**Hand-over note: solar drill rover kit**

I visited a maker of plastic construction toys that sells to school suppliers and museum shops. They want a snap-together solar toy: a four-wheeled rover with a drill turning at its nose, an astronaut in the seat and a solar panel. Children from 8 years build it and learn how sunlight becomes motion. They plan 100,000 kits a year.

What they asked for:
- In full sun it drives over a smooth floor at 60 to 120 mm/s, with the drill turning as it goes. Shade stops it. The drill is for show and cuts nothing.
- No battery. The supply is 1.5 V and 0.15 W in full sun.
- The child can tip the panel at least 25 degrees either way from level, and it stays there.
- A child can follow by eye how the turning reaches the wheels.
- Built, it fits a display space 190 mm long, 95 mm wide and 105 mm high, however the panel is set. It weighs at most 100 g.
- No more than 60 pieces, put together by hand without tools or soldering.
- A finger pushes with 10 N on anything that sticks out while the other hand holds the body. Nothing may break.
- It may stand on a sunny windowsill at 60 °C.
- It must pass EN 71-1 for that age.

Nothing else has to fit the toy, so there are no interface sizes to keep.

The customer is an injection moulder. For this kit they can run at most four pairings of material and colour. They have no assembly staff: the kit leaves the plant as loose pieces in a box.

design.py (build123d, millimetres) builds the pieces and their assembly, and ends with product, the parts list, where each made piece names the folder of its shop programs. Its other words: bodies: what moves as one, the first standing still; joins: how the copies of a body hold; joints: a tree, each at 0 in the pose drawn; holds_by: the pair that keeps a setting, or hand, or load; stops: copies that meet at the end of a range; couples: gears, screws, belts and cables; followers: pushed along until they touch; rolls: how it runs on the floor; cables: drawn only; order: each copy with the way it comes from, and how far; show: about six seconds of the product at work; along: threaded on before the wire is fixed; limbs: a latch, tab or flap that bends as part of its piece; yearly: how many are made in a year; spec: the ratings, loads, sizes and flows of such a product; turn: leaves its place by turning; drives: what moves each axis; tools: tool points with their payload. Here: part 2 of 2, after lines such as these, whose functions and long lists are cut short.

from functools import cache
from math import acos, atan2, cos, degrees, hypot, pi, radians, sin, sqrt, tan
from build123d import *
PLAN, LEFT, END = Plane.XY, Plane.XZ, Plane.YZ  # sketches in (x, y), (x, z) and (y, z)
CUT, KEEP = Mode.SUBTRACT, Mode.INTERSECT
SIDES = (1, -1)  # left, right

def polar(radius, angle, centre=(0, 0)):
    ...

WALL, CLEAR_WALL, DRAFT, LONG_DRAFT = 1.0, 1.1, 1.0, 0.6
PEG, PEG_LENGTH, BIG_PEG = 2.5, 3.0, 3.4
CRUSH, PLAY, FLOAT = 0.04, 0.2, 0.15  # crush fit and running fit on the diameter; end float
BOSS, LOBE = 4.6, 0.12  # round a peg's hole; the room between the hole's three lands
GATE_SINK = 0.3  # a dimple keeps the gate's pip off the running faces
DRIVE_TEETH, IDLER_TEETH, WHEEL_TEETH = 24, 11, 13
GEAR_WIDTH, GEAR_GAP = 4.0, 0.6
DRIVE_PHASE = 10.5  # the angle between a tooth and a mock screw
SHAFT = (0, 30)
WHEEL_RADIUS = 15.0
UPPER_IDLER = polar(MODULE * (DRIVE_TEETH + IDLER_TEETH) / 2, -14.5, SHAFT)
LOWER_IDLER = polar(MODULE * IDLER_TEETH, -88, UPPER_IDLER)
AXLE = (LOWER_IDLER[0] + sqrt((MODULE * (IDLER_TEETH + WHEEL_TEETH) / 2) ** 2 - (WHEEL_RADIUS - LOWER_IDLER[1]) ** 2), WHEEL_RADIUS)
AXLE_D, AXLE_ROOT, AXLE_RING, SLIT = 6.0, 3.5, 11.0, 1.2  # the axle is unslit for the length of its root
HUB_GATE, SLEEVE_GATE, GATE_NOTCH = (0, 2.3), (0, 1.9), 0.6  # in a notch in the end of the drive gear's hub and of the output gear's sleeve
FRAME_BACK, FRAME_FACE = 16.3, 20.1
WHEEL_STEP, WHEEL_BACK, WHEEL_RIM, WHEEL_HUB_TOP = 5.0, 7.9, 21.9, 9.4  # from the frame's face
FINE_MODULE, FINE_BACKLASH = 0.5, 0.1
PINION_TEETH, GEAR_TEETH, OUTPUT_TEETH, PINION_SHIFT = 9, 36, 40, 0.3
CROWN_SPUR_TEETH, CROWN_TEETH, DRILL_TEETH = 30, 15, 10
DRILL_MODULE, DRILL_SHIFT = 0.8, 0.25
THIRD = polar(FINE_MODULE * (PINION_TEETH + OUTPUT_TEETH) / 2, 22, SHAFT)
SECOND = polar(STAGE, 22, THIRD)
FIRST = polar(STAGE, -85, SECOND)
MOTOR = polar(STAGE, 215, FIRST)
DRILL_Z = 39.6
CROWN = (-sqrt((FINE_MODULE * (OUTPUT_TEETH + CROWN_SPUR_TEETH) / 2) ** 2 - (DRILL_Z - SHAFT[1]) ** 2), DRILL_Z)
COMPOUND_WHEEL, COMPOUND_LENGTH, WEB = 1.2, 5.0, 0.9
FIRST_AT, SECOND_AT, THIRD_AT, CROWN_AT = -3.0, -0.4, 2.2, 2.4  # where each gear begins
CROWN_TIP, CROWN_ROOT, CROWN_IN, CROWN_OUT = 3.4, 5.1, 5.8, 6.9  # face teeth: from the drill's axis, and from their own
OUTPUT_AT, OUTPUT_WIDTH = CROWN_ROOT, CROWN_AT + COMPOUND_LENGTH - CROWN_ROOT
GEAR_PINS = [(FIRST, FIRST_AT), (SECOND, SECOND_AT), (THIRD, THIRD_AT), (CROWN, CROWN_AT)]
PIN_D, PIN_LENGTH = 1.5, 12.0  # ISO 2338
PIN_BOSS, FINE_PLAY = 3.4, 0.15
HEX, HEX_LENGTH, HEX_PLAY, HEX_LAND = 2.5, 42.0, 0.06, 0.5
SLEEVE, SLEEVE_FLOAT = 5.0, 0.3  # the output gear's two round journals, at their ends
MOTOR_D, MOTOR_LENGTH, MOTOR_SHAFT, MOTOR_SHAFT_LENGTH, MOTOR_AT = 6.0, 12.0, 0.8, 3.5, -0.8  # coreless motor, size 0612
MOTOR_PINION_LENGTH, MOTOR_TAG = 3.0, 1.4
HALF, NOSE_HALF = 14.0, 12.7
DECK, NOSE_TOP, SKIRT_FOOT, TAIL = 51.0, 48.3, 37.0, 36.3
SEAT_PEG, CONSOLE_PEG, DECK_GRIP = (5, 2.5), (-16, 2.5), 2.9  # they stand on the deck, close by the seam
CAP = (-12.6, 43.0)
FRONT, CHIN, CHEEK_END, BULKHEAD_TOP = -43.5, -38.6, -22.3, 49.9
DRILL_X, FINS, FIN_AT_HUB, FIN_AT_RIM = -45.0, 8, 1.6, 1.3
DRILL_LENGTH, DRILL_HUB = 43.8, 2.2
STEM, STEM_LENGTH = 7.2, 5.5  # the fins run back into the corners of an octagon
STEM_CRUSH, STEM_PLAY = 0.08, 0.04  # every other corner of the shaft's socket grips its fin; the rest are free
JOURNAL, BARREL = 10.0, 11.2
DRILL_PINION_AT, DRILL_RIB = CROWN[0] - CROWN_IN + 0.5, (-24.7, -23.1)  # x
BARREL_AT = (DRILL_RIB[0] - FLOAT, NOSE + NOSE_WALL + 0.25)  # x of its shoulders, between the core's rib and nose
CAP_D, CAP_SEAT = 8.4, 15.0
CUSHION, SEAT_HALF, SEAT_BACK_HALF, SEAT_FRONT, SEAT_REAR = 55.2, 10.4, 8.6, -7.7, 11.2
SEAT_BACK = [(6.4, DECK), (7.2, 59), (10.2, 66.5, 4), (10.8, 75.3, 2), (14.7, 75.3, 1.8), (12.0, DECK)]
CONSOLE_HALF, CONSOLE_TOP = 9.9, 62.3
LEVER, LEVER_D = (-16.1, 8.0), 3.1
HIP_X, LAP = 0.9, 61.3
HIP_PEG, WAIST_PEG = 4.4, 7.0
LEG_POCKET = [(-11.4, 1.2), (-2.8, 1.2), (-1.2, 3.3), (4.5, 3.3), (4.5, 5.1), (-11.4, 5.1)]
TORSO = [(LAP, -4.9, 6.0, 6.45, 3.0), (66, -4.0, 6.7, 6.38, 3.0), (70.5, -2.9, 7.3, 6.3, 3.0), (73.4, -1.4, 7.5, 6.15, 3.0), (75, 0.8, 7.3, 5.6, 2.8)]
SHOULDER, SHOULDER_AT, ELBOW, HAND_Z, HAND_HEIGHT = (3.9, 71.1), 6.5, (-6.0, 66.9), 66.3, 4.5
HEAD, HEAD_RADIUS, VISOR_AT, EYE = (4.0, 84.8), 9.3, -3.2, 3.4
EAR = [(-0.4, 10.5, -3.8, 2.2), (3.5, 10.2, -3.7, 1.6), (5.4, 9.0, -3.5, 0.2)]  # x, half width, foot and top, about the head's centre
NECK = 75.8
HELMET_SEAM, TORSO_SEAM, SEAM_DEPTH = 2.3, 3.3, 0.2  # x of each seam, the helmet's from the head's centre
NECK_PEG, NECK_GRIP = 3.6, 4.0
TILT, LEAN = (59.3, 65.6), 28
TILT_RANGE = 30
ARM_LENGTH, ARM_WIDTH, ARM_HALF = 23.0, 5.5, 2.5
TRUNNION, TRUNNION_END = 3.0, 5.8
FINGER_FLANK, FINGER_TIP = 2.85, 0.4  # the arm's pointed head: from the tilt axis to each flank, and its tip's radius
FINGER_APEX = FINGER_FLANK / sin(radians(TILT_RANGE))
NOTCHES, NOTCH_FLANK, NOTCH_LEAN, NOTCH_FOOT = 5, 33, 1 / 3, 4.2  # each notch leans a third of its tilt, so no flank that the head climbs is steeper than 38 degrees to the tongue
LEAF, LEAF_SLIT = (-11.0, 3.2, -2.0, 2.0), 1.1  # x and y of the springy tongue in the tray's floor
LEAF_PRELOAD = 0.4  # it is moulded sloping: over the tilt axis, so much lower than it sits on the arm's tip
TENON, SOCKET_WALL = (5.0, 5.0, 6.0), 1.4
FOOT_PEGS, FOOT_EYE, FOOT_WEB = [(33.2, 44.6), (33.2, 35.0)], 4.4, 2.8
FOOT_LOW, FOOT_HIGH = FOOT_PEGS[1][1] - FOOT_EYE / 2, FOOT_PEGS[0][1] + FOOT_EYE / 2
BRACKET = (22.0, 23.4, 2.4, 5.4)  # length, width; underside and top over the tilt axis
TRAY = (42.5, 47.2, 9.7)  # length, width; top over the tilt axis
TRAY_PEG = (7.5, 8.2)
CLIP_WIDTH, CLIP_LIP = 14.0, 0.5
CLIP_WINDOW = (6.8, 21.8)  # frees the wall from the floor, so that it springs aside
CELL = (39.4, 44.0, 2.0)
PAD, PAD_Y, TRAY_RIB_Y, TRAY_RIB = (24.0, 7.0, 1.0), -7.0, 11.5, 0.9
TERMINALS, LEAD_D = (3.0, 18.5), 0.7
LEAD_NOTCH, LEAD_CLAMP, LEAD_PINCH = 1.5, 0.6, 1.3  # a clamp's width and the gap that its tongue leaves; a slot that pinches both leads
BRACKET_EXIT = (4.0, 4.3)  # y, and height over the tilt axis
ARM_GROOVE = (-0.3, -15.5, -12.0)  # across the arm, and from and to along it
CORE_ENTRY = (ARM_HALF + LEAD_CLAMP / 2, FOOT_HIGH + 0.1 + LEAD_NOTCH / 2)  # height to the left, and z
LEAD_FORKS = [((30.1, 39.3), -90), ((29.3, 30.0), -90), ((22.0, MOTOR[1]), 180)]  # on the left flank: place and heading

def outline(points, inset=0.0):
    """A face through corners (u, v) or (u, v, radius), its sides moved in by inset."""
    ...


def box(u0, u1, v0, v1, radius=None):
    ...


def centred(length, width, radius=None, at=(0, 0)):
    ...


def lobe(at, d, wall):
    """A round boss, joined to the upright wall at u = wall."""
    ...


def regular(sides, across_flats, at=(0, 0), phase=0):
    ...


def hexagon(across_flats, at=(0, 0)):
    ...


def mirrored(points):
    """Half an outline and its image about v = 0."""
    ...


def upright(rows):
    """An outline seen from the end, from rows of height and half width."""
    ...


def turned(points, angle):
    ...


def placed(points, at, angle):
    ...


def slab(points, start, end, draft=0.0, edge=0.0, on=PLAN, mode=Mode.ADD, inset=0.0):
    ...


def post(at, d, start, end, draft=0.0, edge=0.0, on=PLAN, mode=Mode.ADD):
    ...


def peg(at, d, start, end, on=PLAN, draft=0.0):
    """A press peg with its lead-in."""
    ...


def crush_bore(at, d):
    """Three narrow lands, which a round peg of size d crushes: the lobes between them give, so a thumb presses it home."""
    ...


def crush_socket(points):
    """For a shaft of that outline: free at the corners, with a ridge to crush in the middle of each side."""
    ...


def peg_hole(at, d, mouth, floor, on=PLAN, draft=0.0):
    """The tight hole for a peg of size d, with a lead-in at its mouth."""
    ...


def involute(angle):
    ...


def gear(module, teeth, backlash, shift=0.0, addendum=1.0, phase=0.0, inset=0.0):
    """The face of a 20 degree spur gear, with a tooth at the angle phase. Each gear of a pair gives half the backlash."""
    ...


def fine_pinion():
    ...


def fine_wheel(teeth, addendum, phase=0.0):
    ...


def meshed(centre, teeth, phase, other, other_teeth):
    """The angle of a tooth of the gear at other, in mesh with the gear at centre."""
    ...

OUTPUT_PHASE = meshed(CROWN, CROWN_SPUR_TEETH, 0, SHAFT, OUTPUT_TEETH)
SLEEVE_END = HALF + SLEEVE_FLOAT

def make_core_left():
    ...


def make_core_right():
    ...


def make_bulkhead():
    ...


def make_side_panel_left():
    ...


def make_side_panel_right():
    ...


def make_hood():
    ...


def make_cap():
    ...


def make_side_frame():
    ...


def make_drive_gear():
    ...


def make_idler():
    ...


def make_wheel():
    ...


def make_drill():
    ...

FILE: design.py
def make_drill_shaft():
    """A hollow shaft with its pinion. The barrel's two shoulders stop on the core's rib and nose; heights run forward"""
    journal, shoulder, head, length = (DRILL_PINION_AT - x for x in (DRILL_RIB[1] + 0.1, *BARREL_AT, DRILL_X))
    floor = length - STEM_LENGTH - 0.3
    inside = [(1.95, 1.2), (2.0, journal + WALL), (3.3, journal + WALL), (3.5, floor)]
    socket = [regular(FINS, STEM + (STEM_PLAY if k % 2 else -STEM_CRUSH))[k] for k in range(FINS)]
    with BuildPart() as shaft:
        extrude(gear(DRILL_MODULE, DRILL_TEETH, FINE_BACKLASH, DRILL_SHIFT, 0.9, 90), journal, dir=(0, 0, 1))
        post((0, 0), JOURNAL, journal, shoulder)
        post((0, 0), BARREL, shoulder, head, -LONG_DRAFT)
        post((0, 0), JOURNAL + 0.15, head, length, LONG_DRAFT, 0.3)
        revolve(LEFT * outline([(0, inside[0][1]), *inside, (0, floor)]), Axis.Z, mode=CUT)
        slab(socket, length, floor, LONG_DRAFT, mode=CUT)
        slab(regular(FINS, STEM + 0.5), length, length - 0.3, 45, mode=CUT)
    return shaft.part


# ---------------------------------------------------------------- gearbox
def pin_bore():
    """A running bore for a gear pin, with a lead-in at the end that goes on first."""
    Hole((PIN_D + FINE_PLAY) / 2)
    post((0, 0), PIN_D + FINE_PLAY + 0.6, COMPOUND_LENGTH, COMPOUND_LENGTH - 0.35, 45, mode=CUT)


def make_compound_gear():
    with BuildPart() as compound:
        extrude(fine_wheel(GEAR_TEETH, 0.9), COMPOUND_WHEEL, dir=(0, 0, 1))
        post((0, 0), 14.4, COMPOUND_WHEEL, WEB, 15, mode=CUT)
        extrude(fine_pinion(), COMPOUND_LENGTH, dir=(0, 0, 1))
        pin_bore()
    return compound.part


def make_output_gear():
    """Its sleeve runs in both halves of the core and spaces the two drive gears; the hexagon slides through it and touches no bearing."""
    middle, ends = -OUTPUT_AT, [side * SLEEVE_END - OUTPUT_AT for side in SIDES]
    with BuildPart() as bore:  # drafted both ways, but for three narrow lands that centre the hexagon from end to end
        for end in ends:
            slab(hexagon(HEX + HEX_PLAY + 0.04), middle, end, -LONG_DRAFT)
        for k in range(3):
            slab(turned(box((HEX + HEX_PLAY) / 2, HEX, -HEX_LAND / 2, HEX_LAND / 2), 30 + 120 * k), *ends, mode=CUT)
    with BuildPart() as output:
        extrude(fine_wheel(OUTPUT_TEETH, 1.0, OUTPUT_PHASE), OUTPUT_WIDTH, dir=(0, 0, 1))
        post((0, 0), 16.2, OUTPUT_WIDTH, WEB, DRAFT, mode=CUT)
        for end in ends:
            post((0, 0), SLEEVE + 2 * abs(end) * tan(radians(LONG_DRAFT)), 0, end, LONG_DRAFT, 0.3)
        add(bore.part, mode=CUT)
        for side, end in zip(SIDES, ends):
            post((0, 0), 3.5, end, end - side * 0.5, 45, mode=CUT)
        slab(centred(1.4, 2, at=SLEEVE_GATE), ends[0], ends[0] - GATE_NOTCH, mode=CUT)
    return output.part


def crown_tooth(radius):
    """A face tooth at that radius: the rack which the drill's pinion rolls on there."""
    standard, rolling = radians(20), radius * DRILL_TEETH / CROWN_TEETH
    pressure = acos(DRILL_MODULE * DRILL_TEETH / 2 * cos(standard) / rolling)
    gap = 2 * rolling * ((pi / 2 + 2 * DRILL_SHIFT * tan(standard)) / DRILL_TEETH + involute(standard) - involute(pressure)) + FINE_BACKLASH / 2
    half = [(h - CROWN_AT, (2 * pi * radius / CROWN_TEETH - gap) / 2 + (h - rolling) * tan(pressure)) for h in (CROWN_TIP, CROWN_ROOT - 0.6)]
    return END.offset(radius) * outline(upright(half + [(CROWN_ROOT - CROWN_AT, half[1][1] + 0.02)]))


def make_crown_gear():
    with BuildPart() as tooth:
        loft([crown_tooth(r) for r in (CROWN_IN, (CROWN_IN + CROWN_OUT) / 2, CROWN_OUT)], ruled=True)
    with BuildPart() as crown:
        spur = gear(FINE_MODULE, CROWN_SPUR_TEETH, FINE_BACKLASH, PINION_SHIFT, 0.9)
        extrude(PLAN.offset(CROWN_ROOT - CROWN_AT) * spur, OUTPUT_WIDTH, dir=(0, 0, 1))
        post((0, 0), 10.4, COMPOUND_LENGTH, COMPOUND_LENGTH - WALL, DRAFT, mode=CUT)  # cores the back and holds the gate
        post((0, 0), 3.8, 0, COMPOUND_LENGTH)
        with PolarLocations(0, CROWN_TEETH, 180 + 180 / CROWN_TEETH):
            add(tooth.part)
        pin_bore()
    return crown.part


def make_motor_pinion():
    with BuildPart() as pinion:
        extrude(fine_pinion(), MOTOR_PINION_LENGTH, dir=(0, 0, 1))
        slab(crush_bore((0, 0), MOTOR_SHAFT), 0, MOTOR_PINION_LENGTH, mode=CUT)
        post((0, 0), 3.2, 0, GATE_SINK, 15, mode=CUT)
        post((0, 0), MOTOR_SHAFT + 0.5, MOTOR_PINION_LENGTH, MOTOR_PINION_LENGTH - 0.35, 45, mode=CUT)
    return pinion.part


def make_cross_shaft():
    with BuildPart() as shaft:
        slab(hexagon(HEX), -HEX_LENGTH / 2, HEX_LENGTH / 2)
    return shaft.part


def make_gear_pin():
    with BuildPart() as pin:
        post((0, 0), PIN_D, 0, PIN_LENGTH)
        chamfer(pin.edges().filter_by(GeomType.CIRCLE), PIN_D / 10)
    return pin.part


def make_motor():
    with BuildPart() as motor:
        post((0, 0), MOTOR_D, 0, MOTOR_LENGTH, edge=0.2)
        post((0, 0), MOTOR_SHAFT + 0.04, 0, MOTOR_LENGTH - 2, mode=CUT)
        post((0, 0), MOTOR_D - 0.8, 1.5, MOTOR_LENGTH - 3, mode=CUT)
        for way in SIDES:
            slab(centred(1.0, 0.3, at=(-0.6, way * 0.8)), MOTOR_LENGTH, MOTOR_LENGTH + MOTOR_TAG)
    return motor.part


def make_motor_rotor():
    with BuildPart() as rotor:
        post((0, 0), MOTOR_SHAFT, -MOTOR_SHAFT_LENGTH, MOTOR_LENGTH - 2.1)
        post((0, 0), MOTOR_D - 1.2, 1.6, MOTOR_LENGTH - 3.1)
    return rotor.part


# ---------------------------------------------------------------- seat, levers and figure
def make_seat():
    ceiling = CUSHION - WALL - 0.1
    with BuildPart() as back:
        slab(SEAT_BACK, -SEAT_BACK_HALF, SEAT_BACK_HALF, on=LEFT)
        slab(upright([(DECK, SEAT_BACK_HALF), (75.4, SEAT_BACK_HALF - 0.4, 1.5)]), 0, 20, on=END, mode=KEEP)
    with BuildPart() as seat:
        slab([(SEAT_FRONT, DECK), (SEAT_FRONT + 0.2, 58.6, 5.5), (5, 59.3, 30), (SEAT_REAR - 0.2, 58.7, 1.5), (SEAT_REAR, DECK)], -SEAT_HALF, SEAT_HALF, on=LEFT)
        slab(upright([(DECK, SEAT_HALF), (57.8, SEAT_HALF - 0.12), (59.4, SEAT_HALF - 0.6)]), -10, 15, on=END, mode=KEEP)
        slab(box(-10, 15, -SEAT_BACK_HALF + 0.15, SEAT_BACK_HALF - 0.15), CUSHION, 60, -DRAFT, mode=CUT)
        add(back.part)
        slab(box(SEAT_FRONT + WALL + 0.2, 13, -SEAT_HALF + 1.7, SEAT_HALF - 1.7), DECK, ceiling, mode=CUT)
        with BuildPart(mode=CUT):  # the back is hollow behind
            slab([(7.9, DECK), (8.8, 59), (11.8, 66.5), (12.3, 73.4), (17, 73.4), (17, DECK)], -SEAT_BACK_HALF, SEAT_BACK_HALF, on=LEFT)
            slab(box(0, 20, -SEAT_BACK_HALF + WALL, SEAT_BACK_HALF - WALL), DECK, 75, DRAFT, mode=KEEP)
        peg((HIP_X, 0), HIP_PEG, CUSHION, CUSHION + PEG_LENGTH)
        post((HIP_X, 0), HIP_PEG - 2.2, ceiling, CUSHION + 1.8, mode=CUT)
        slab(centred(BOSS + 0.2, BOSS + 0.2 + 2 * SEAT_PEG[1], BOSS / 2, (SEAT_PEG[0], 0)), ceiling, DECK, LONG_DRAFT)
        for side in SIDES:
            peg_hole((SEAT_PEG[0], side * SEAT_PEG[1]), PEG, DECK, DECK + DECK_GRIP + 0.1)
    return seat.part


def make_lever_console():
    x, y = LEVER
    with BuildPart() as console:
        slab([(x - 2.4, DECK), (x - 2.2, CONSOLE_TOP, 0.6), (x + 2.4, CONSOLE_TOP, 1), (x + 3.2, 55.5),
              (SEAT_FRONT - 0.3, 55.5, 0.5), (SEAT_FRONT - 0.2, DECK)], -CONSOLE_HALF, CONSOLE_HALF, on=LEFT)
        slab(box(-25, 0, -CONSOLE_HALF, CONSOLE_HALF), DECK, 63, LONG_DRAFT, mode=KEEP)
        slab(box(x + 2.7, 0, -y, y), DECK, 63, -LONG_DRAFT, mode=CUT)
        for side in SIDES:
            socket = (CONSOLE_PEG[0], side * CONSOLE_PEG[1])
            slab(box(x - 1.3, x + 1.4, side * 4.9, side * 8.7), DECK, CONSOLE_TOP - 1.2, LONG_DRAFT, mode=CUT)
            peg_hole(socket, PEG, DECK, DECK + DECK_GRIP + 0.1)
            post(socket, PEG - 0.1, DECK + DECK_GRIP, CONSOLE_TOP - 1.2, LONG_DRAFT, mode=CUT)
            post((x, side * (y - 0.1)), 3.7, CONSOLE_TOP - 0.2, HAND_Z - HAND_HEIGHT / 2 - 0.2, edge=0.2)
            post((x, side * y), LEVER_D + 0.06, CONSOLE_TOP, 69.2, LONG_DRAFT, 0.2)
            post((x, side * y), 2.3, 69.2, 70.2, edge=0.2)
    return console.part


def make_legs():
    half = 6.3
    with BuildPart() as legs:
        slab([(-12.6, CUSHION), (-12.4, 63.2, 1), (-10, 63.2, 1), (-9.2, 60.6), (-3, LAP), (5.4, LAP, 1.2), (5.6, CUSHION)], -half, half, on=LEFT)
        slab(upright([(CUSHION, half), (59.8, half - 0.1, 3), (63.4, half - 1.9)]), -14, 7, on=END, mode=KEEP)
        slab(box(-14, -3.6, -0.55, 0.55), 59, 64, -2, mode=CUT)
        for side in SIDES:
            slab([(x, side * y) for x, y in LEG_POCKET], CUSHION, 59.5, 2, mode=CUT)
        post((HIP_X, 0), WAIST_PEG, LAP, LAP + 4, LONG_DRAFT, 0.3)
        peg_hole((HIP_X, 0), HIP_PEG, CUSHION, CUSHION + PEG_LENGTH + 0.2)
        post((HIP_X, 0), HIP_PEG - 0.2, CUSHION + PEG_LENGTH, LAP + 2.8, DRAFT, mode=CUT)
    return legs.part


def make_torso():
    def section(z, front, back, half, chest):
        return PLAN.offset(z) * outline(mirrored([(front, half, chest), (back, half, 1.0)]))

    with BuildPart() as torso:
        loft([section(*row) for row in TORSO])
        loft([PLAN.offset(z) * outline(box(front - 0.3, front + 1, -half / 9 - (75 - z) / 80, half / 9 + (75 - z) / 80))
              for z, front, _, half, _ in TORSO[:4]], ruled=True)  # zip
        slab([(-8, 63.3), (4.8, LAP), (4.8, 60), (-8, 60)], -8, 8, on=LEFT, mode=CUT)
        with BuildPart():  # the collar dips at the throat
            post((HEAD[0] - 1.2, 0), 9.0, 72, 76, DRAFT)
            slab([(-3, 71), (-3, 73.6), (5, 75.4), (9, 75.4), (9, 71)], -6, 6, on=LEFT, mode=KEEP)
        post((HEAD[0] - 0.9, 0), 7.6, 73.4, NECK, DRAFT, 0.5)
        peg((HEAD[0], 0), NECK_PEG, NECK, NECK + NECK_GRIP)
        slab(crush_bore((HIP_X, 0), WAIST_PEG), LAP, LAP + 4.2, LONG_DRAFT, mode=CUT)
        loft([PLAN.offset(z) * outline(hexagon(flats, (x, 0))) for z, x, flats in ((LAP + 4.2, HIP_X, 5.8), (73.4, 2.0, 3.8))], ruled=True, mode=CUT)
        for side in SIDES:
            slab(box(TORSO_SEAM - 0.2, TORSO_SEAM + 0.2, LAP - 1, SHOULDER[1]), side * (TORSO[1][3] - SEAM_DEPTH), side * 7, -15, on=LEFT, mode=CUT)
            slab(box(TORSO_SEAM + 0.3, 6.9, side * 4, side * 6.15, 0.6), 72.6, 74.7, DRAFT, 0.25)  # shoulder pad
            post(SHOULDER, 4.4, side * 5, side * SHOULDER_AT, on=LEFT)
            peg_hole(SHOULDER, PEG, side * SHOULDER_AT, side * 3.2, LEFT)
    return torso.part


def hand_grip(side):
    """The room in a hand, for its lever."""
    x, y = LEVER[0], -side * LEVER[1]
    with BuildPart() as grip:
        post((x, y), LEVER_D + 0.15, 63, 72)
        slab([(x, y - 0.9), (x, y + 0.9), (x - 4, y + 1.9), (x - 4, y - 1.9)], 63, 72)
    return grip.part


@cache
def make_arm_left():
    hand, y = LEVER[0], -LEVER[1]
    shoulder, elbow, wrist = Vector(SHOULDER[0], y, SHOULDER[1]), Vector(ELBOW[0], y, ELBOW[1]), Vector(hand + 2.2, y, HAND_Z)
    with BuildPart() as arm:
        for start, end, r0, r1 in ((shoulder, elbow, 2.15, 1.9), (elbow, wrist, 1.9, 1.75)):
            add(Solid.make_cone(r0, r1, (end - start).length, Plane(start, z_dir=end - start)))
        with Locations(elbow):
            Sphere(1.95)
        post(SHOULDER, 5.0, SHOULDER_AT, 10.3, edge=0.6, on=LEFT)
        slab(box(-4, 8, 60, 76), SHOULDER_AT, 4, on=LEFT, mode=CUT)
        peg(SHOULDER, PEG, SHOULDER_AT, SHOULDER_AT - PEG_LENGTH, LEFT)
        post((hand, y), 5.8, HAND_Z - HAND_HEIGHT / 2, HAND_Z + HAND_HEIGHT / 2)
        add(hand_grip(1), mode=CUT)
    return arm.part


def make_arm_right():
    with BuildPart() as arm:
        add(mirror(make_arm_left(), about=LEFT, mode=Mode.PRIVATE))
    return arm.part


def make_helmet():
    """About the centre of the head."""
    neck_top = NECK + NECK_GRIP - HEAD[1]
    with BuildPart() as room:
        revolve(outline([(VISOR_AT, 0), (VISOR_AT, 7.6), (7.9, 7.4, 7.2), (7.9, 0)]), Axis.X)
        for side in SIDES:
            post((side * EYE, 0), BOSS, VISOR_AT, HEAD_RADIUS, -DRAFT, on=END, mode=CUT)
        slab(box(-2.9, 2.9, -12, neck_top), VISOR_AT + 0.3, HEAD_RADIUS, -DRAFT, on=END, mode=CUT)  # leaves a boss for the neck
    with BuildPart() as helmet:
        Sphere(HEAD_RADIUS, rotation=(0, -90, 0))
        seam = sqrt(HEAD_RADIUS ** 2 - HELMET_SEAM ** 2) - SEAM_DEPTH
        revolve(outline([(HELMET_SEAM, seam), (HELMET_SEAM + 2, seam - 0.05), (HELMET_SEAM + 2, HEAD_RADIUS), (HELMET_SEAM, HEAD_RADIUS)]), Axis.X, mode=CUT)
        crest = LEFT * outline([(8.6, -2.9), (HEAD_RADIUS + 0.35, -1.9), (HEAD_RADIUS + 0.35, 1.9), (8.6, 2.9)])
        add(Rot(90, 0, 0) * Solid.revolve(Rot(0, 0, -25) * crest, 145, Axis.Z))
        for side in SIDES:
            loft([END.offset(x) * outline(box(side * 5.2, side * ear, low, high, 0.8)) for x, ear, low, high in EAR], ruled=True)
            for z in (0.4, -2.0):
                post((side * 9.5, z), 1.7, -0.4, -1.0, edge=0.3, on=END)
        slab(centred(24, 24), VISOR_AT, -12, on=END, mode=CUT)
        slab(centred(24, 24), NECK - HEAD[1], -12, mode=CUT)
        add(room.part, mode=CUT)
        for side in SIDES:  # the holes show through the visor as eyes, so they are nearly round: eight flats, with half the crush
            slab(regular(8, PEG - CRUSH / 2, (side * EYE, 0), 180 / 8), VISOR_AT, VISOR_AT + PEG_LENGTH + 0.2, on=END, mode=CUT)
            post((side * EYE, 0), PEG + 0.4, VISOR_AT, VISOR_AT + 0.3, 45, on=END, mode=CUT)
            post((side * EYE, 0), 2.3, VISOR_AT + PEG_LENGTH, 5.6, DRAFT, on=END, mode=CUT)
        peg_hole((0, 0), NECK_PEG, NECK - HEAD[1], neck_top + 0.3)
    return helmet.part


def make_visor():
    """About the centre of the head."""
    with BuildPart() as room:
        Sphere(HEAD_RADIUS - 0.1 - CLEAR_WALL, rotation=(0, 90, 0))
        for side in SIDES:
            post((side * EYE, 0), 3.0, VISOR_AT + 0.5, -HEAD_RADIUS, -DRAFT, on=END, mode=CUT)
    with BuildPart() as visor:
        Sphere(HEAD_RADIUS - 0.1, rotation=(0, 90, 0))
        slab(centred(24, 24), VISOR_AT, 12, on=END, mode=CUT)
        add(room.part, mode=CUT)
        for side in SIDES:
            peg((side * EYE, 0), PEG, VISOR_AT, VISOR_AT + PEG_LENGTH, END)
    return visor.part


# ---------------------------------------------------------------- panel arm and tray, all about the tilt axis
def along_arm(points):
    """Points of the side view, in the leaning frame of the panel arm."""
    return turned([(p[0] - TILT[0], p[1] - TILT[1], *p[2:]) for p in points], LEAN)


def make_panel_arm():
    edge, eaves, pocket = ARM_WIDTH / 2, 1.8, ARM_HALF - 1.1
    groove, *grip = ARM_GROOVE
    span = (FINGER_APEX - eaves) * tan(radians(TILT_RANGE))
    with BuildPart() as arm:
        # The head's tip clicks in the tray's notches, and its flanks stop in the bracket's slot
        slab(turned([(0, 0), (span, eaves), (0, FINGER_APEX, FINGER_TIP), (-span, eaves)], LEAN), -ARM_HALF, ARM_HALF, on=LEFT)
        for side in SIDES:
            slab([(-edge, -ARM_LENGTH), (edge, -ARM_LENGTH), (edge, edge - 0.1, edge - 0.1), (-edge, edge - 0.1, edge - 0.1)], 0, side * ARM_HALF, DRAFT, 0.3, LEFT)
            peg((0, 0), TRUNNION, side * ARM_HALF, side * TRUNNION_END, LEFT)
            low, high = (-14.4, -13.2) if side > 0 else grip
            slab(box(-1.4, 0.6, high, -4, 0.6), side * ARM_HALF, side * pocket, 10, on=LEFT, mode=CUT)
            slab(box(-1.2, 0.8, -ARM_LENGTH + 1.2, low, 0.6), side * ARM_HALF, side * pocket, 10, on=LEFT, mode=CUT)
            slab(box(1.6, edge, -12.6, -11.4), side * ARM_HALF, side * (ARM_HALF - 0.5), on=LEFT, mode=CUT)
            for z in (-14.6, -19):
                slab(box(-edge, -edge + 0.35, z - 0.5, z + 0.5), side * ARM_HALF, side * 0.7, on=LEFT, mode=CUT)
        # On the right the leads lie in the two pockets, pinched in a groove between them
        slab(box(groove - LEAD_PINCH / 2, groove + LEAD_PINCH / 2, grip[0] - 1, grip[1] + 1), -pocket, -ARM_HALF, -DRAFT, on=LEFT, mode=CUT)
        slab(centred(*TENON[:2]), 0.2 - ARM_LENGTH, -ARM_LENGTH - TENON[2], LONG_DRAFT, 0.3)
    return arm.part


def make_arm_foot():
    """A web that two pairs of pegs hold between the core's halves, and a socket for the arm. Only its back rest shows."""
    floor, across_socket = -ARM_LENGTH - TENON[2] - 0.2, TENON[0] / 2 + SOCKET_WALL
    web = along_arm([(TAIL - 1.8, FOOT_LOW), (TAIL - 1.8, FOOT_HIGH), (45.3, FOOT_HIGH), (46.5, 38.2), (TAIL + 1, FOOT_LOW)])
    with BuildPart() as foot:
        slab(web, -ARM_HALF, ARM_HALF, on=LEFT)
        for side in SIDES:
            slab(web, side * ARM_HALF, side * FOOT_WEB / 2, 5, on=LEFT, mode=CUT, inset=1.3)
            slab(box(-across_socket, across_socket, floor - 1.2, -ARM_LENGTH, 0.5), 0, side * (TENON[1] / 2 + SOCKET_WALL), DRAFT, on=LEFT)
        for at in FOOT_PEGS:
            slab(along_arm(lobe(at, FOOT_EYE, TAIL - 1.8)), -ARM_HALF, ARM_HALF, on=LEFT)
            for side in SIDES:
                peg(along_arm([at])[0], PEG, side * ARM_HALF, side * (ARM_HALF + PEG_LENGTH), LEFT)
        slab([(ARM_WIDTH / 2 + 0.05, -ARM_LENGTH - 4), (5.1, -ARM_LENGTH - 1), (5.1, -14.6, 1), (ARM_WIDTH / 2 + 0.05, -13.6)], -1.5, 1.5, on=LEFT)  # back rest
        slab(crush_socket(centred(*TENON[:2])), -ARM_LENGTH, floor, LONG_DRAFT, mode=CUT)
    return foot.part


TRAY_PEGS = [(i * TRAY_PEG[0], k * TRAY_PEG[1]) for i in SIDES for k in SIDES]
LUG_GAP = ARM_HALF + FLOAT


def trunnion_seat(side):
    """Open upward; the tray closes it"""
    width = TRUNNION + PLAY
    with BuildPart() as seat:
        post((0, 0), width, side * LUG_GAP, side * 7.3, on=LEFT)
        slab(box(-width / 2, width / 2, -side * (LUG_GAP - 0.2), -side * 7.3), 0, BRACKET[3], -DRAFT)
    return seat.part


EXIT_NOTCH = centred(2 * WALL, LEAD_NOTCH, at=((BRACKET[0] - WALL) / 2, BRACKET_EXIT[0]))  # the tray's tongue clamps the leads in it


def make_tray_bracket():
    length, width, under, top = BRACKET
    gap = LUG_GAP
    with BuildPart() as bracket:
        slab(centred(length, width, 1.5), top, under, edge=0.3)
        slab(centred(length, width, 1.5), top, under + WALL, mode=CUT, inset=WALL)
        for at in TRAY_PEGS:
            post(at, BOSS + 0.6, under + 1, top)
            peg_hole(at, PEG, top, under)
        for side in SIDES:
            slab(box(-3.05, 3.05, side * gap, side * 8.8, 0.8), under, -2.8, DRAFT, 0.5)
            slab(box(-4, 4, side * (width / 2 - 1.5), side * width), top, under + WALL, mode=CUT)
        for side in SIDES:
            add(trunnion_seat(side), mode=CUT)
        slab(centred(2 * FINGER_FLANK, 2 * gap), under, top, mode=CUT)  # its ends are the stops
        slab(EXIT_NOTCH, BRACKET_EXIT[1] - LEAD_CLAMP / 2, top, mode=CUT)
    return bracket.part


CELL_AT = BRACKET[3] + WALL + PAD[2]
CLIP_AT = CELL_AT + CELL[2] + 0.05


def clip_window(side):
    """Under each clip's lip a window lets the mould through"""
    wall, (depth, width) = CELL[0] / 2 + 0.3, CLIP_WINDOW
    with BuildPart() as window:
        slab(box(side * wall, side * (wall - depth), -width / 2, width / 2), BRACKET[3], CLIP_AT, DRAFT)
    return window.part


def lead_slot():
    """The leads slip sideways through the tray's right wall, into the window under the cell's pads"""
    with BuildPart() as slot:
        slab(centred(SLIT, 5, at=(TERMINALS[0], TRAY[1] / 2 - 1.5)), TRAY[2], BRACKET[2], -DRAFT)
    return slot.part


def detent_notch(tilt):
    """The V in which the arm's tip lies at that tilt."""
    seat = polar(FINGER_APEX - FINGER_TIP / sin(radians(TILT_RANGE)), 90 + tilt)
    apex, drop = FINGER_TIP / cos(radians(NOTCH_FLANK)), 2.5
    reach = drop / tan(radians(NOTCH_FLANK))
    return placed([(0, apex), (-reach, apex - drop), (reach, apex - drop)], seat, NOTCH_LEAN * tilt)


def unbent(points):
    """Points of the detent's tongue as it is moulded, from where they sit."""
    return [(x, z - LEAF_PRELOAD * (1 - x / LEAF[0])) for x, z in points]


def make_tray():
    length, width, top = TRAY
    under, floor, lip = BRACKET[3], BRACKET[3] + WALL, CLIP_AT
    root, leaf_end, near, far = LEAF
    with BuildPart() as tongue:
        slab(unbent([(root, under), (-leaf_end, under), (-leaf_end, NOTCH_FOOT), (leaf_end, NOTCH_FOOT), (leaf_end, floor), (root, floor)]), near, far, on=LEFT)
        for k in range(NOTCHES):
            slab(unbent(detent_notch(TILT_RANGE * (2 * k / (NOTCHES - 1) - 1))), near, far, on=LEFT, mode=CUT)
    with BuildPart() as tray:
        slab(centred(length, width, 1.2), top, under, DRAFT)
        slab(centred(CELL[0] + 0.4, CELL[1] + 0.4), top, floor, DRAFT, mode=CUT)
        for side in SIDES:
            flank = width / 2 - (top - under) * tan(radians(DRAFT))
            slab([(-13.8, under), (-10.5, under - 2.3, 1), (8.5, under - 2.3, 1), (11.8, under)], side * flank, side * (flank - WALL), on=LEFT)
            # A clip at each end holds the cell down.
            wall, tip = side * (CELL[0] / 2 + 0.2), side * (CELL[0] / 2 + 0.2 - CLIP_LIP)
            with BuildPart():
                slab([(side * length / 2, top), (side * (length / 2 - 0.05), top + 1.6, 0.5), (wall + side * 0.1, top + 1.6),
                      (tip, lip + 0.5), (tip, lip), (wall + side * 0.5, lip)], -CLIP_WIDTH / 2, CLIP_WIDTH / 2, on=LEFT)
                slab(upright([(floor, CLIP_WIDTH / 2), (top + 1.7, CLIP_WIDTH / 2 - 0.2, 1.5)]), -length, length, on=END, mode=KEEP)
            add(clip_window(side), mode=CUT)
            # Windows lighten the floor; ribs stiffen it and seat the cell
            for x0, x1 in ((-17.5, -9.5), (-5.5, 5.5), (9.5, 17.5)):
                slab(box(x0, x1, side * 12.6, side * 20.6, 1.5), under, floor, mode=CUT)
            slab(centred(CELL[0] + 1, WALL, at=(0, side * TRAY_RIB_Y)), floor, floor + TRAY_RIB)
            for end in SIDES:
                slab(box(end * TRAY_PEG[0] - WALL / 2, end * TRAY_PEG[0] + WALL / 2, side * TRAY_RIB_Y, side * (CELL[1] / 2 + 0.5)), floor, floor + TRAY_RIB)
            slab(box(-1.3, 1.3, side * 3.3, side * 6.6), under, (TRUNNION + PLAY) / 2, DRAFT)  # keeps the trunnion in its seat
        for at in TRAY_PEGS:
            peg(at, PEG, under, under - 2.8)
        add(lead_slot(), mode=CUT)
        slab(EXIT_NOTCH, under, BRACKET_EXIT[1] + LEAD_CLAMP / 2, inset=0.08)
        # The detent: a tongue, free on three sides, with a row of notches under its end. It presses on the arm's tip in every notch
        slab(box(root, leaf_end + LEAF_SLIT, near - LEAF_SLIT, far + LEAF_SLIT), under, floor, mode=CUT)
        add(tongue.part)
    return tray.part


def make_solar_cell():
    with BuildPart() as cell:
        slab(centred(*CELL[:2], 0.5), 0, CELL[2])
        for way in SIDES:  # solder pads
            post((TERMINALS[0] + way * 1.2, TERMINALS[1]), 1.4, 0, -0.3)
    return cell.part


def make_foam_pad():
    with BuildPart() as pad:
        slab(centred(*PAD[:2]), 0, PAD[2])
    return pad.part


# ---------------------------------------------------------------- assembly
def across(at, height, angle=0.0):
    """The place of a piece whose axis points to the left."""
    return LEFT.location * Pos(*at, height) * Rot(0, 0, angle)


def ahead(x):
    """The place of a piece on the drill's axis."""
    return Plane((x, 0, DRILL_Z), x_dir=(0, 0, 1), z_dir=(-1, 0, 0)).location


def side_train(end):
    """Centre and angle of the upper idler, the lower idler and the wheel at the front (-1) or the rear (1) of the left side."""
    upper, lower, axle = ((end * x, z) for x, z in (UPPER_IDLER, LOWER_IDLER, AXLE))
    upper_angle = meshed(SHAFT, DRIVE_TEETH, DRIVE_PHASE, upper, IDLER_TEETH)
    lower_angle = meshed(upper, IDLER_TEETH, upper_angle, lower, IDLER_TEETH)
    in_mesh = meshed(lower, IDLER_TEETH, lower_angle, axle, WHEEL_TEETH)
    tread = 6 if end > 0 else 56
    wheel_angle = min((in_mesh + 360 * k / WHEEL_TEETH for k in range(WHEEL_TEETH)), key=lambda a: abs((a - tread + 60) % 120 - 60))
    return (upper, upper_angle), (lower, lower_angle), (axle, wheel_angle)


THIRD_PHASE = meshed(SHAFT, OUTPUT_TEETH, OUTPUT_PHASE, THIRD, PINION_TEETH)
SECOND_PHASE = meshed(THIRD, GEAR_TEETH, THIRD_PHASE, SECOND, PINION_TEETH)
FIRST_PHASE = meshed(SECOND, GEAR_TEETH, SECOND_PHASE, FIRST, PINION_TEETH)
MOTOR_PHASE = meshed(FIRST, GEAR_TEETH, FIRST_PHASE, MOTOR, PINION_TEETH)
FLANKS = (Rot(0, 0, 0), Rot(0, 0, 180))  # the right side train is the left one, turned round
CORNERS = [("front left", 1, -1), ("rear left", 1, 1), ("rear right", -1, -1), ("front right", -1, 1)]  # name, side, end of its own frame
AT_TILT, AT_HEAD = Pos(TILT[0], 0, TILT[1]), Pos(HEAD[0], 0, HEAD[1])
ON_ARM = AT_TILT * Rot(0, LEAN, 0)

if __name__ == "__main__":
    frame, drive_gear, idler, wheel, cap = make_side_frame(), make_drive_gear(), make_idler(), make_wheel(), make_cap()
    compound, gear_pin = make_compound_gear(), make_gear_pin()
    trains = [(FLANKS[side < 0], side_train(end)) for _, side, end in CORNERS]
    gear_plane = FRAME_FACE + GEAR_GAP
    assembly = Compound(children=[
        Pos() * make_core_left(),  # Core left-1
        Pos() * make_core_right(),  # Core right-1
        Pos() * make_bulkhead(),  # Bulkhead-1
        Pos() * make_hood(),  # Hood-1
        Pos() * make_side_panel_left(),  # Side panel left-1
        Pos() * make_side_panel_right(),  # Side panel right-1
        across(CAP, CAP_SEAT) * cap,  # Cap-1
        across(CAP, -CAP_SEAT) * Rot(180, 0, 0) * cap,  # Cap-2
        *[flank * frame for flank in FLANKS],  # Side frame
        *[flank * across(SHAFT, gear_plane) * drive_gear for flank in FLANKS],  # Drive gear
        *[flank * across(at, gear_plane, angle) * idler for flank, train in trains for at, angle in train[:2]],  # Idler
        *[flank * across(train[2][0], FRAME_FACE, train[2][1]) * wheel for flank, train in trains],  # Wheel
        ahead(DRILL_X) * make_drill(),  # Drill-1
        ahead(DRILL_PINION_AT) * make_drill_shaft(),  # Drill shaft-1
        across(CROWN, CROWN_AT) * make_crown_gear(),  # Crown gear-1
        across(SHAFT, 0) * make_cross_shaft(),  # Cross shaft-1
        across(SHAFT, OUTPUT_AT) * make_output_gear(),  # Output gear-1
        *[across(*place, angle) * compound for place, angle in zip(GEAR_PINS, (FIRST_PHASE, SECOND_PHASE, THIRD_PHASE))],  # Compound gear
        *[across(at, begins + (COMPOUND_LENGTH - PIN_LENGTH) / 2) * gear_pin for at, begins in GEAR_PINS],  # Gear pin
        across(MOTOR, MOTOR_AT) * make_motor(),  # Motor-1
        across(MOTOR, MOTOR_AT) * make_motor_rotor(),  # Motor rotor-1
        across(MOTOR, MOTOR_AT - MOTOR_SHAFT_LENGTH, MOTOR_PHASE) * make_motor_pinion(),  # Motor pinion-1
        Pos() * make_seat(),  # Seat-1
        Pos() * make_lever_console(),  # Lever console-1
        Pos() * make_legs(),  # Legs-1
        Pos() * make_torso(),  # Torso-1
        Pos() * make_arm_left(),  # Arm left-1
        Pos() * make_arm_right(),  # Arm right-1
        AT_HEAD * make_helmet(),  # Helmet-1
        AT_HEAD * make_visor(),  # Visor-1
        ON_ARM * make_arm_foot(),  # Arm foot-1
        ON_ARM * make_panel_arm(),  # Panel arm-1
        AT_TILT * make_tray_bracket(),  # Tray bracket-1
        AT_TILT * make_tray(),  # Tray-1
        AT_TILT * Pos(0, 0, CELL_AT) * make_solar_cell(),  # Solar cell-1
        AT_TILT * Pos(0, PAD_Y, CELL_AT - PAD[2]) * make_foam_pad(),  # Foam pad-1
    ])

GREY, WHITE, ORANGE = "#66666e plastic", "white plastic", "translucent #f55a00 plastic"
MOULDED = {
    ("ABS", GREY): ["Core left", "Core right", "Bulkhead", "Cap", "Wheel", "Drill", "Arm foot", "Panel arm", "Tray bracket", "Tray"],
    ("ABS", WHITE): ["Side frame", "Drive gear", "Seat", "Lever console", "Legs", "Torso", "Arm left", "Arm right", "Helmet"],
    ("ABS", ORANGE): ["Hood", "Side panel left", "Side panel right", "Visor"],  # the transparent grade of ABS (MABS)
    ("acetal (POM)", WHITE): ["Idler", "Drill shaft", "Crown gear", "Output gear", "Compound gear", "Motor pinion"],
}
MOTOR_NAME = "coreless DC motor 6 x 12, shaft 0.8, 1.5 V 0.1 W, 9000 rpm"
MOTOR_RPM, MOTOR_TORQUE, MOTOR_STALL, MESH_EFFICIENCY = 9000, 0.00005, 0.00008, 0.9  # in full sun, at 70 and at 100 mA; N m
REDUCTION = (GEAR_TEETH / PINION_TEETH) ** 3 * OUTPUT_TEETH / PINION_TEETH
SHAFT_TORQUE, SHAFT_STALL = (round(torque * REDUCTION * MESH_EFFICIENCY ** 4, 4) for torque in (MOTOR_TORQUE, MOTOR_STALL))
FINGER_FORCE = 10  # N
FROM_LEFT, FROM_RIGHT, FROM_ABOVE, FROM_AHEAD = [0, -1, 0], [0, 1, 0], [0, 0, 1], [-1, 0, 0]
DOWN_THE_ARM = [-sin(radians(LEAN)), 0, -cos(radians(LEAN))]
CORES, FRAMES = ["Core left-1", "Core right-1"], ["Side frame-1", "Side frame-2"]
PINS = [f"Gear pin-{n}" for n in (1, 2, 3, 4)]


def hinge(name, at, height):
    return {"name": name, "type": "hinge", "on": "chassis", "moves": name, "at": [at[0], -height, at[1]], "axis": FROM_RIGHT}


def mesh(follows, drive, follower, driver, ratio):
    return {"follows": follows, "drive": drive, "ratio": ratio, "between": [follower, driver]}


def put(copies, way, travel):
    return {"put": copies if isinstance(copies, list) else [copies], "from": way, "travel": travel}


side_bodies, side_joints, side_couples = {}, [], []
for n, (corner, side, end) in enumerate(CORNERS):
    chain = [("cross shaft", f"Drive gear-{1 if side > 0 else 2}", DRIVE_TEETH, SHAFT), (f"{corner} upper idler", f"Idler-{2 * n + 1}", IDLER_TEETH, UPPER_IDLER),
             (f"{corner} lower idler", f"Idler-{2 * n + 2}", IDLER_TEETH, LOWER_IDLER), (f"{corner} wheel", f"Wheel-{n + 1}", WHEEL_TEETH, AXLE)]
    for (drive, driver, driver_teeth, _), (name, copy, teeth, (x, z)) in zip(chain, chain[1:]):
        side_bodies[name] = [copy]
        side_joints.append(hinge(name, (side * end * x, z), side * (FRAME_FACE + GEAR_GAP + GEAR_WIDTH / 2)))
        side_couples.append(mesh(name, drive, copy, driver, -driver_teeth / teeth))


def lead(way, finish):
    """One of the two 30 AWG leads, cut 125 long: from its pad through the tray's window, round a boss of the bracket to its clamp, in a bow that is slack
    for the whole tilt, down the groove in the arm, through the core's clamp, and along the left flank's forks to the motor"""
    apart = way * LEAD_PINCH / 4
    (exit_y, exit_z), (groove, grip_low, grip_high), (entry_height, entry_z) = BRACKET_EXIT, ARM_GROOVE, CORE_ENTRY
    down, flank = -90 - LEAN, LEAD_D / 2 - (HALF - WALL)

    def on_panel(x, y, z, heading):
        return ["panel", [TILT[0] + x, y, TILT[1] + z], heading]

    def on_chassis(at, y, heading, sideways=0.0, spread=apart):
        (x, z), (dx, dz) = polar(spread, heading - 90, at), polar(1, heading)
        return ["chassis", [x, y, z], [dx, sideways, dz]]

    def on_arm(x, z):
        return placed([(x, z)], TILT, -LEAN)[0]

    return {"d": LEAD_D, "finish": finish, "through": [
        on_panel(TERMINALS[0] + way * 1.2, TERMINALS[1], CELL_AT - 0.3, [0, -1, -0.6]),
        on_panel(TERMINALS[0] + apart, 13, exit_z, [0, -1, 0]),
        on_panel(TERMINALS[0] + apart, exit_y + 4, exit_z, [0, -1, 0]),
        on_panel(TRAY_PEG[0], exit_y + apart, exit_z, [1, 0, 0]),
        on_panel(BRACKET[0] / 2 + 0.2, exit_y + apart, exit_z, [1, 0, 0]),
        on_panel(BRACKET[0] / 2 + 2.8, exit_y + apart, exit_z - 2.8, [0, 0, -1]),
        on_chassis(on_arm(7, -3.5), exit_y + apart, -170, spread=0),
        on_chassis(on_arm(groove + 0.8, grip_high + 5), ARM_HALF + 0.9 + apart, down - 30, -0.4),
        on_chassis(on_arm(groove, grip_high + 0.5), ARM_HALF - 0.7, down),
        on_chassis(on_arm(groove, grip_low - 0.3), ARM_HALF - 0.7, down),
        on_chassis(on_arm(groove - 0.4, grip_low - 4), ARM_HALF + 0.45, down - 20),
        on_chassis((45.5, entry_z + 0.25), ARM_HALF + 0.4, 180, -0.1),
        on_chassis((TAIL + 0.5, entry_z), -entry_height, 180),
        on_chassis((TAIL - WALL - 0.1, entry_z), -entry_height, 180),
        on_chassis(polar(3.3, 100, FOOT_PEGS[0]), -6, 190, -3),
        on_chassis(polar(3.2, 180, FOOT_PEGS[0]), flank + 0.3, -90, -0.3),
        *[on_chassis(at, flank, heading) for at, heading in LEAD_FORKS],
        on_chassis((MOTOR[0] - 0.1, MOTOR[1]), -(MOTOR_AT + MOTOR_LENGTH + 0.9), 180, spread=way * 0.8)]}


def flank_steps(n, name, way, drive_gear):
    """Everything that goes on from one side."""
    copies = (f"Side panel {name}-1", f"Cap-{n + 1}", FRAMES[n], [f"Idler-{4 * n + 2}", f"Idler-{4 * n + 4}"], [f"Idler-{4 * n + 1}", f"Idler-{4 * n + 3}"])
    return [*(put(copy, way, 20) for copy in copies), put(drive_gear, way, HEX_LENGTH + 10), put([f"Wheel-{2 * n + 1}", f"Wheel-{2 * n + 2}"], way, 20)]


product = {
    "name": "Solar drill rover kit",
    "yearly": 100000,
    "pieces": {
        **{name: {"folder": name.lower().replace(" ", "_"), "material": material, "finish": finish}
           for (material, finish), names in MOULDED.items() for name in names},
        "Cross shaft": {"folder": "cross_shaft", "material": "mild steel S235", "finish": "nickel steel"},
        "Gear pin": {"bought": "ISO2338 1.5x12"},
        "Motor": {"bought": MOTOR_NAME, "finish": "nickel steel", "material": "steel", "grams": 1.3},
        "Motor rotor": {"bought": MOTOR_NAME, "finish": "steel", "material": "steel", "grams": 0.3},
        "Solar cell": {"bought": "solar cell 39.4 x 44 x 2, 1.5 V 100 mA, resin-coated", "finish": "#27306b plastic", "material": "FR4", "grams": 5.5},
        "Foam pad": {"bought": "double-sided foam tape 24 x 7 x 1", "finish": "white foam", "material": "foam", "grams": 0.05},
    },
    "bodies": {
        "chassis": CORES,
        "motor": ["Motor rotor-1", "Motor pinion-1"],
        "first gear": ["Compound gear-1"], "second gear": ["Compound gear-2"], "third gear": ["Compound gear-3"],
        "cross shaft": ["Cross shaft-1", "Output gear-1", "Drive gear-1", "Drive gear-2"],
        "crown gear": ["Crown gear-1"],
        "drill": ["Drill shaft-1", "Drill-1"],
        **side_bodies,
        "panel": ["Tray bracket-1", "Tray-1", "Foam pad-1", "Solar cell-1"],
    },
    "joins": [
        [*CORES, "press"],
        *[[copy, core, "press"] for copy in ("Arm foot-1", "Seat-1", "Lever console-1") for core in CORES],
        *[[copy, "Core left-1", "press"] for copy in ("Motor-1", *PINS, "Side panel left-1", "Cap-1", "Side frame-1")],
        *[[copy, "Core right-1", "press"] for copy in ("Side panel right-1", "Cap-2", "Side frame-2")],
        *[["Bulkhead-1", core, "snap"] for core in CORES],
        *[[frame_copy, "Bulkhead-1", "press"] for frame_copy in FRAMES],
        *[[copy, FRAMES[n // 2], "snap"] for n in range(4) for copy in (f"Idler-{2 * n + 1}", f"Wheel-{n + 1}")],
        *[[copy, "Cross shaft-1", "press"] for copy in ("Drive gear-1", "Drive gear-2")],
        ["Motor pinion-1", "Motor rotor-1", "press"], ["Drill-1", "Drill shaft-1", "press"],
        ["Legs-1", "Seat-1", "press"], ["Visor-1", "Helmet-1", "press"],
        *[[copy, "Torso-1", "press"] for copy in ("Legs-1", "Arm left-1", "Arm right-1", "Helmet-1")],
        ["Panel arm-1", "Arm foot-1", "press"], ["Tray-1", "Tray bracket-1", "press"],
        ["Solar cell-1", "Tray-1", "snap"],
        ["Foam pad-1", "Tray-1", "glue"], ["Foam pad-1", "Solar cell-1", "glue"],  # the tape's own two sticky faces
    ],
    "joints": [
        hinge("cross shaft", SHAFT, 0),
        hinge("third gear", THIRD, THIRD_AT + COMPOUND_LENGTH / 2),
        hinge("second gear", SECOND, SECOND_AT + COMPOUND_LENGTH / 2),
        hinge("first gear", FIRST, FIRST_AT + COMPOUND_LENGTH / 2),
        hinge("motor", MOTOR, MOTOR_AT + MOTOR_LENGTH / 2),
        hinge("crown gear", CROWN, CROWN_AT + COMPOUND_LENGTH / 2),
        {"name": "drill", "type": "hinge", "on": "chassis", "moves": "drill", "at": [FRONT, 0, DRILL_Z], "axis": [1, 0, 0]},
        *side_joints,
        {**hinge("panel tilt", TILT, 0), "moves": "panel", "range": [-TILT_RANGE, TILT_RANGE], "holds_by": ["Tray-1", "Panel arm-1"]},
    ],
    "limbs": [{"name": "detent", "of": "Tray-1", "box": [[LEAF[0], LEAF[2] - 0.5, NOTCH_FOOT - 2 * LEAF_PRELOAD], [LEAF[1] + 0.5, LEAF[3] + 0.5, CELL_AT - 0.5]],
               "at": [TILT[0] + LEAF[0], 0, TILT[1] + BRACKET[3] + WALL / 2], "axis": FROM_LEFT, "range": [0, 5]}],
    "followers": [{"joint": "detent", "between": ["detent", "Panel arm-1"], "toward": -1}],
    "stops": [{"joint": "panel tilt", "at": way * TILT_RANGE, "between": ["Tray bracket-1", "Panel arm-1"]} for way in SIDES],
    "couples": [
        mesh("third gear", "cross shaft", "Compound gear-3", "Output gear-1", -OUTPUT_TEETH / PINION_TEETH),
        mesh("second gear", "third gear", "Compound gear-2", "Compound gear-3", -GEAR_TEETH / PINION_TEETH),
        mesh("first gear", "second gear", "Compound gear-1", "Compound gear-2", -GEAR_TEETH / PINION_TEETH),
        mesh("motor", "first gear", "Motor pinion-1", "Compound gear-1", -GEAR_TEETH / PINION_TEETH),
        mesh("crown gear", "cross shaft", "Crown gear-1", "Output gear-1", -OUTPUT_TEETH / CROWN_SPUR_TEETH),
        mesh("drill", "crown gear", "Drill shaft-1", "Crown gear-1", -CROWN_TEETH / DRILL_TEETH),
        *side_couples,
    ],
    "drives": [{"joint": "cross shaft", "by": ["Motor-1", "Motor rotor-1"], "rated": SHAFT_TORQUE, "peak": SHAFT_STALL,
                "speed": round(6 * MOTOR_RPM / REDUCTION), "brake": False}],
    "tools": [{"on": "Drill-1", "at": [DRILL_X - DRILL_LENGTH, 0, DRILL_Z], "payload_kg": 0}],
    "rolls": {"along": FROM_AHEAD, "wheels": [[f"{corner} wheel", f"Wheel-{n + 1}"] for n, (corner, _, _) in enumerate(CORNERS)],
              "driven_by": "rear left wheel"},  # all four wheels are driven alike
    # One rail: the solar cell, 1.5 V and 100 mA in full sun, straight to the motor (70 mA running, 100 mA stalled) by the red and the black lead.
    # There is no driver, switch, sensor or stop button: shade stops the rover.
    "cables": [lead(1, "red plastic"), lead(-1, "black plastic")],
    # Cell and motor come soldered to their leads, as one unit with no plug. So the panel is built first, which clamps the leads, and is pegged to the
    # left core half just before the motor goes in: nothing is threaded, and nothing hangs on a solder joint while the rest is built.
    "order": [
        {"group": "motor", "steps": [{"put": ["Motor-1", "Motor rotor-1"]}, put("Motor pinion-1", FROM_RIGHT, 8)]},
        {"group": "tray", "steps": [{"put": ["Tray-1"]}, put("Foam pad-1", FROM_ABOVE, 10), put("Solar cell-1", FROM_ABOVE, 10)]},
        {"group": "panel", "steps": [
            {"put": ["Tray bracket-1"]},
            {**put("Panel arm-1", FROM_ABOVE, 36), "turn": {"at": [TILT[0], 0, TILT[1]], "axis": FROM_RIGHT, "angle": -LEAN}},
            put("@tray", FROM_ABOVE, 12), put("Arm foot-1", DOWN_THE_ARM, 20)]},
        put("Core left-1", FROM_ABOVE, 60),
        put("@panel", FROM_RIGHT, 30),
        put("@motor", FROM_RIGHT, 25),
        put(PINS, FROM_RIGHT, 20),
        put("Crown gear-1", FROM_RIGHT, 20),
        put("Output gear-1", FROM_RIGHT, 35),
        *[put(f"Compound gear-{n}", FROM_RIGHT, 25) for n in (3, 2, 1)],
        put("Drill shaft-1", FROM_RIGHT, 20),
        put("Core right-1", FROM_RIGHT, 30),
        put("Bulkhead-1", FROM_AHEAD, 30),
        put("Hood-1", FROM_ABOVE, 25),
        {"group": "shaft", "steps": [{"put": ["Cross shaft-1"]}, put("Drive gear-1", FROM_LEFT, 15)]},
        *flank_steps(0, "left", FROM_LEFT, "@shaft"),
        *flank_steps(1, "right", FROM_RIGHT, "Drive gear-2"),
        put("Drill-1", FROM_AHEAD, 15),
        put("Lever console-1", FROM_ABOVE, 25),
        put("Seat-1", FROM_ABOVE, 25),
        {"group": "astronaut", "steps": [
            {"put": ["Legs-1"]}, put("Torso-1", FROM_ABOVE, 10), put("Arm left-1", FROM_LEFT, 10), put("Arm right-1", FROM_RIGHT, 10),
            put("Helmet-1", FROM_ABOVE, 10), put("Visor-1", FROM_AHEAD, 10)]},
        put("@astronaut", FROM_ABOVE, 30),
    ],
    "show": [
        {"move": {"panel tilt": -TILT_RANGE}, "seconds": 1},
        {"move": {"cross shaft": 720}, "seconds": 3.5, "steady": True},
        {"move": {"panel tilt": TILT_RANGE}, "seconds": 1},
        {"move": {"panel tilt": 0}, "seconds": 0.5},
    ],
    "spec": {
        "grams": 75,
        "volts": 1.5, "watts": 0.15,
        "loads": [  # a child's finger on what stands out, while the other hand holds the body
            {"on": "Drill-1", "newtons": FINGER_FORCE, "way": [0, 0, -1], "at": [DRILL_X - DRILL_LENGTH + 1, 0, DRILL_Z]},
            {"on": "Tray-1", "newtons": FINGER_FORCE, "way": [0, 0, -1], "at": [TILT[0] + TRAY[0] / 2, 0, TILT[1] + TRAY[2]]},
            {"on": "Helmet-1", "newtons": FINGER_FORCE, "way": [-1, 0, 0], "at": [HEAD[0] + HEAD_RADIUS, 0, HEAD[1]]},
            {"on": "Wheel-1", "newtons": FINGER_FORCE, "way": [1, 0, 0], "at": [-AXLE[0] - WHEEL_RADIUS, -FRAME_FACE - (WHEEL_BACK + WHEEL_RIM) / 2, AXLE[1]]},
            {"on": "Wheel-2", "newtons": FINGER_FORCE, "way": [0, 0, -1], "at": [AXLE[0], -FRAME_FACE - WHEEL_RIM + 1, AXLE[1] + WHEEL_RADIUS]},
        ],
    },
}
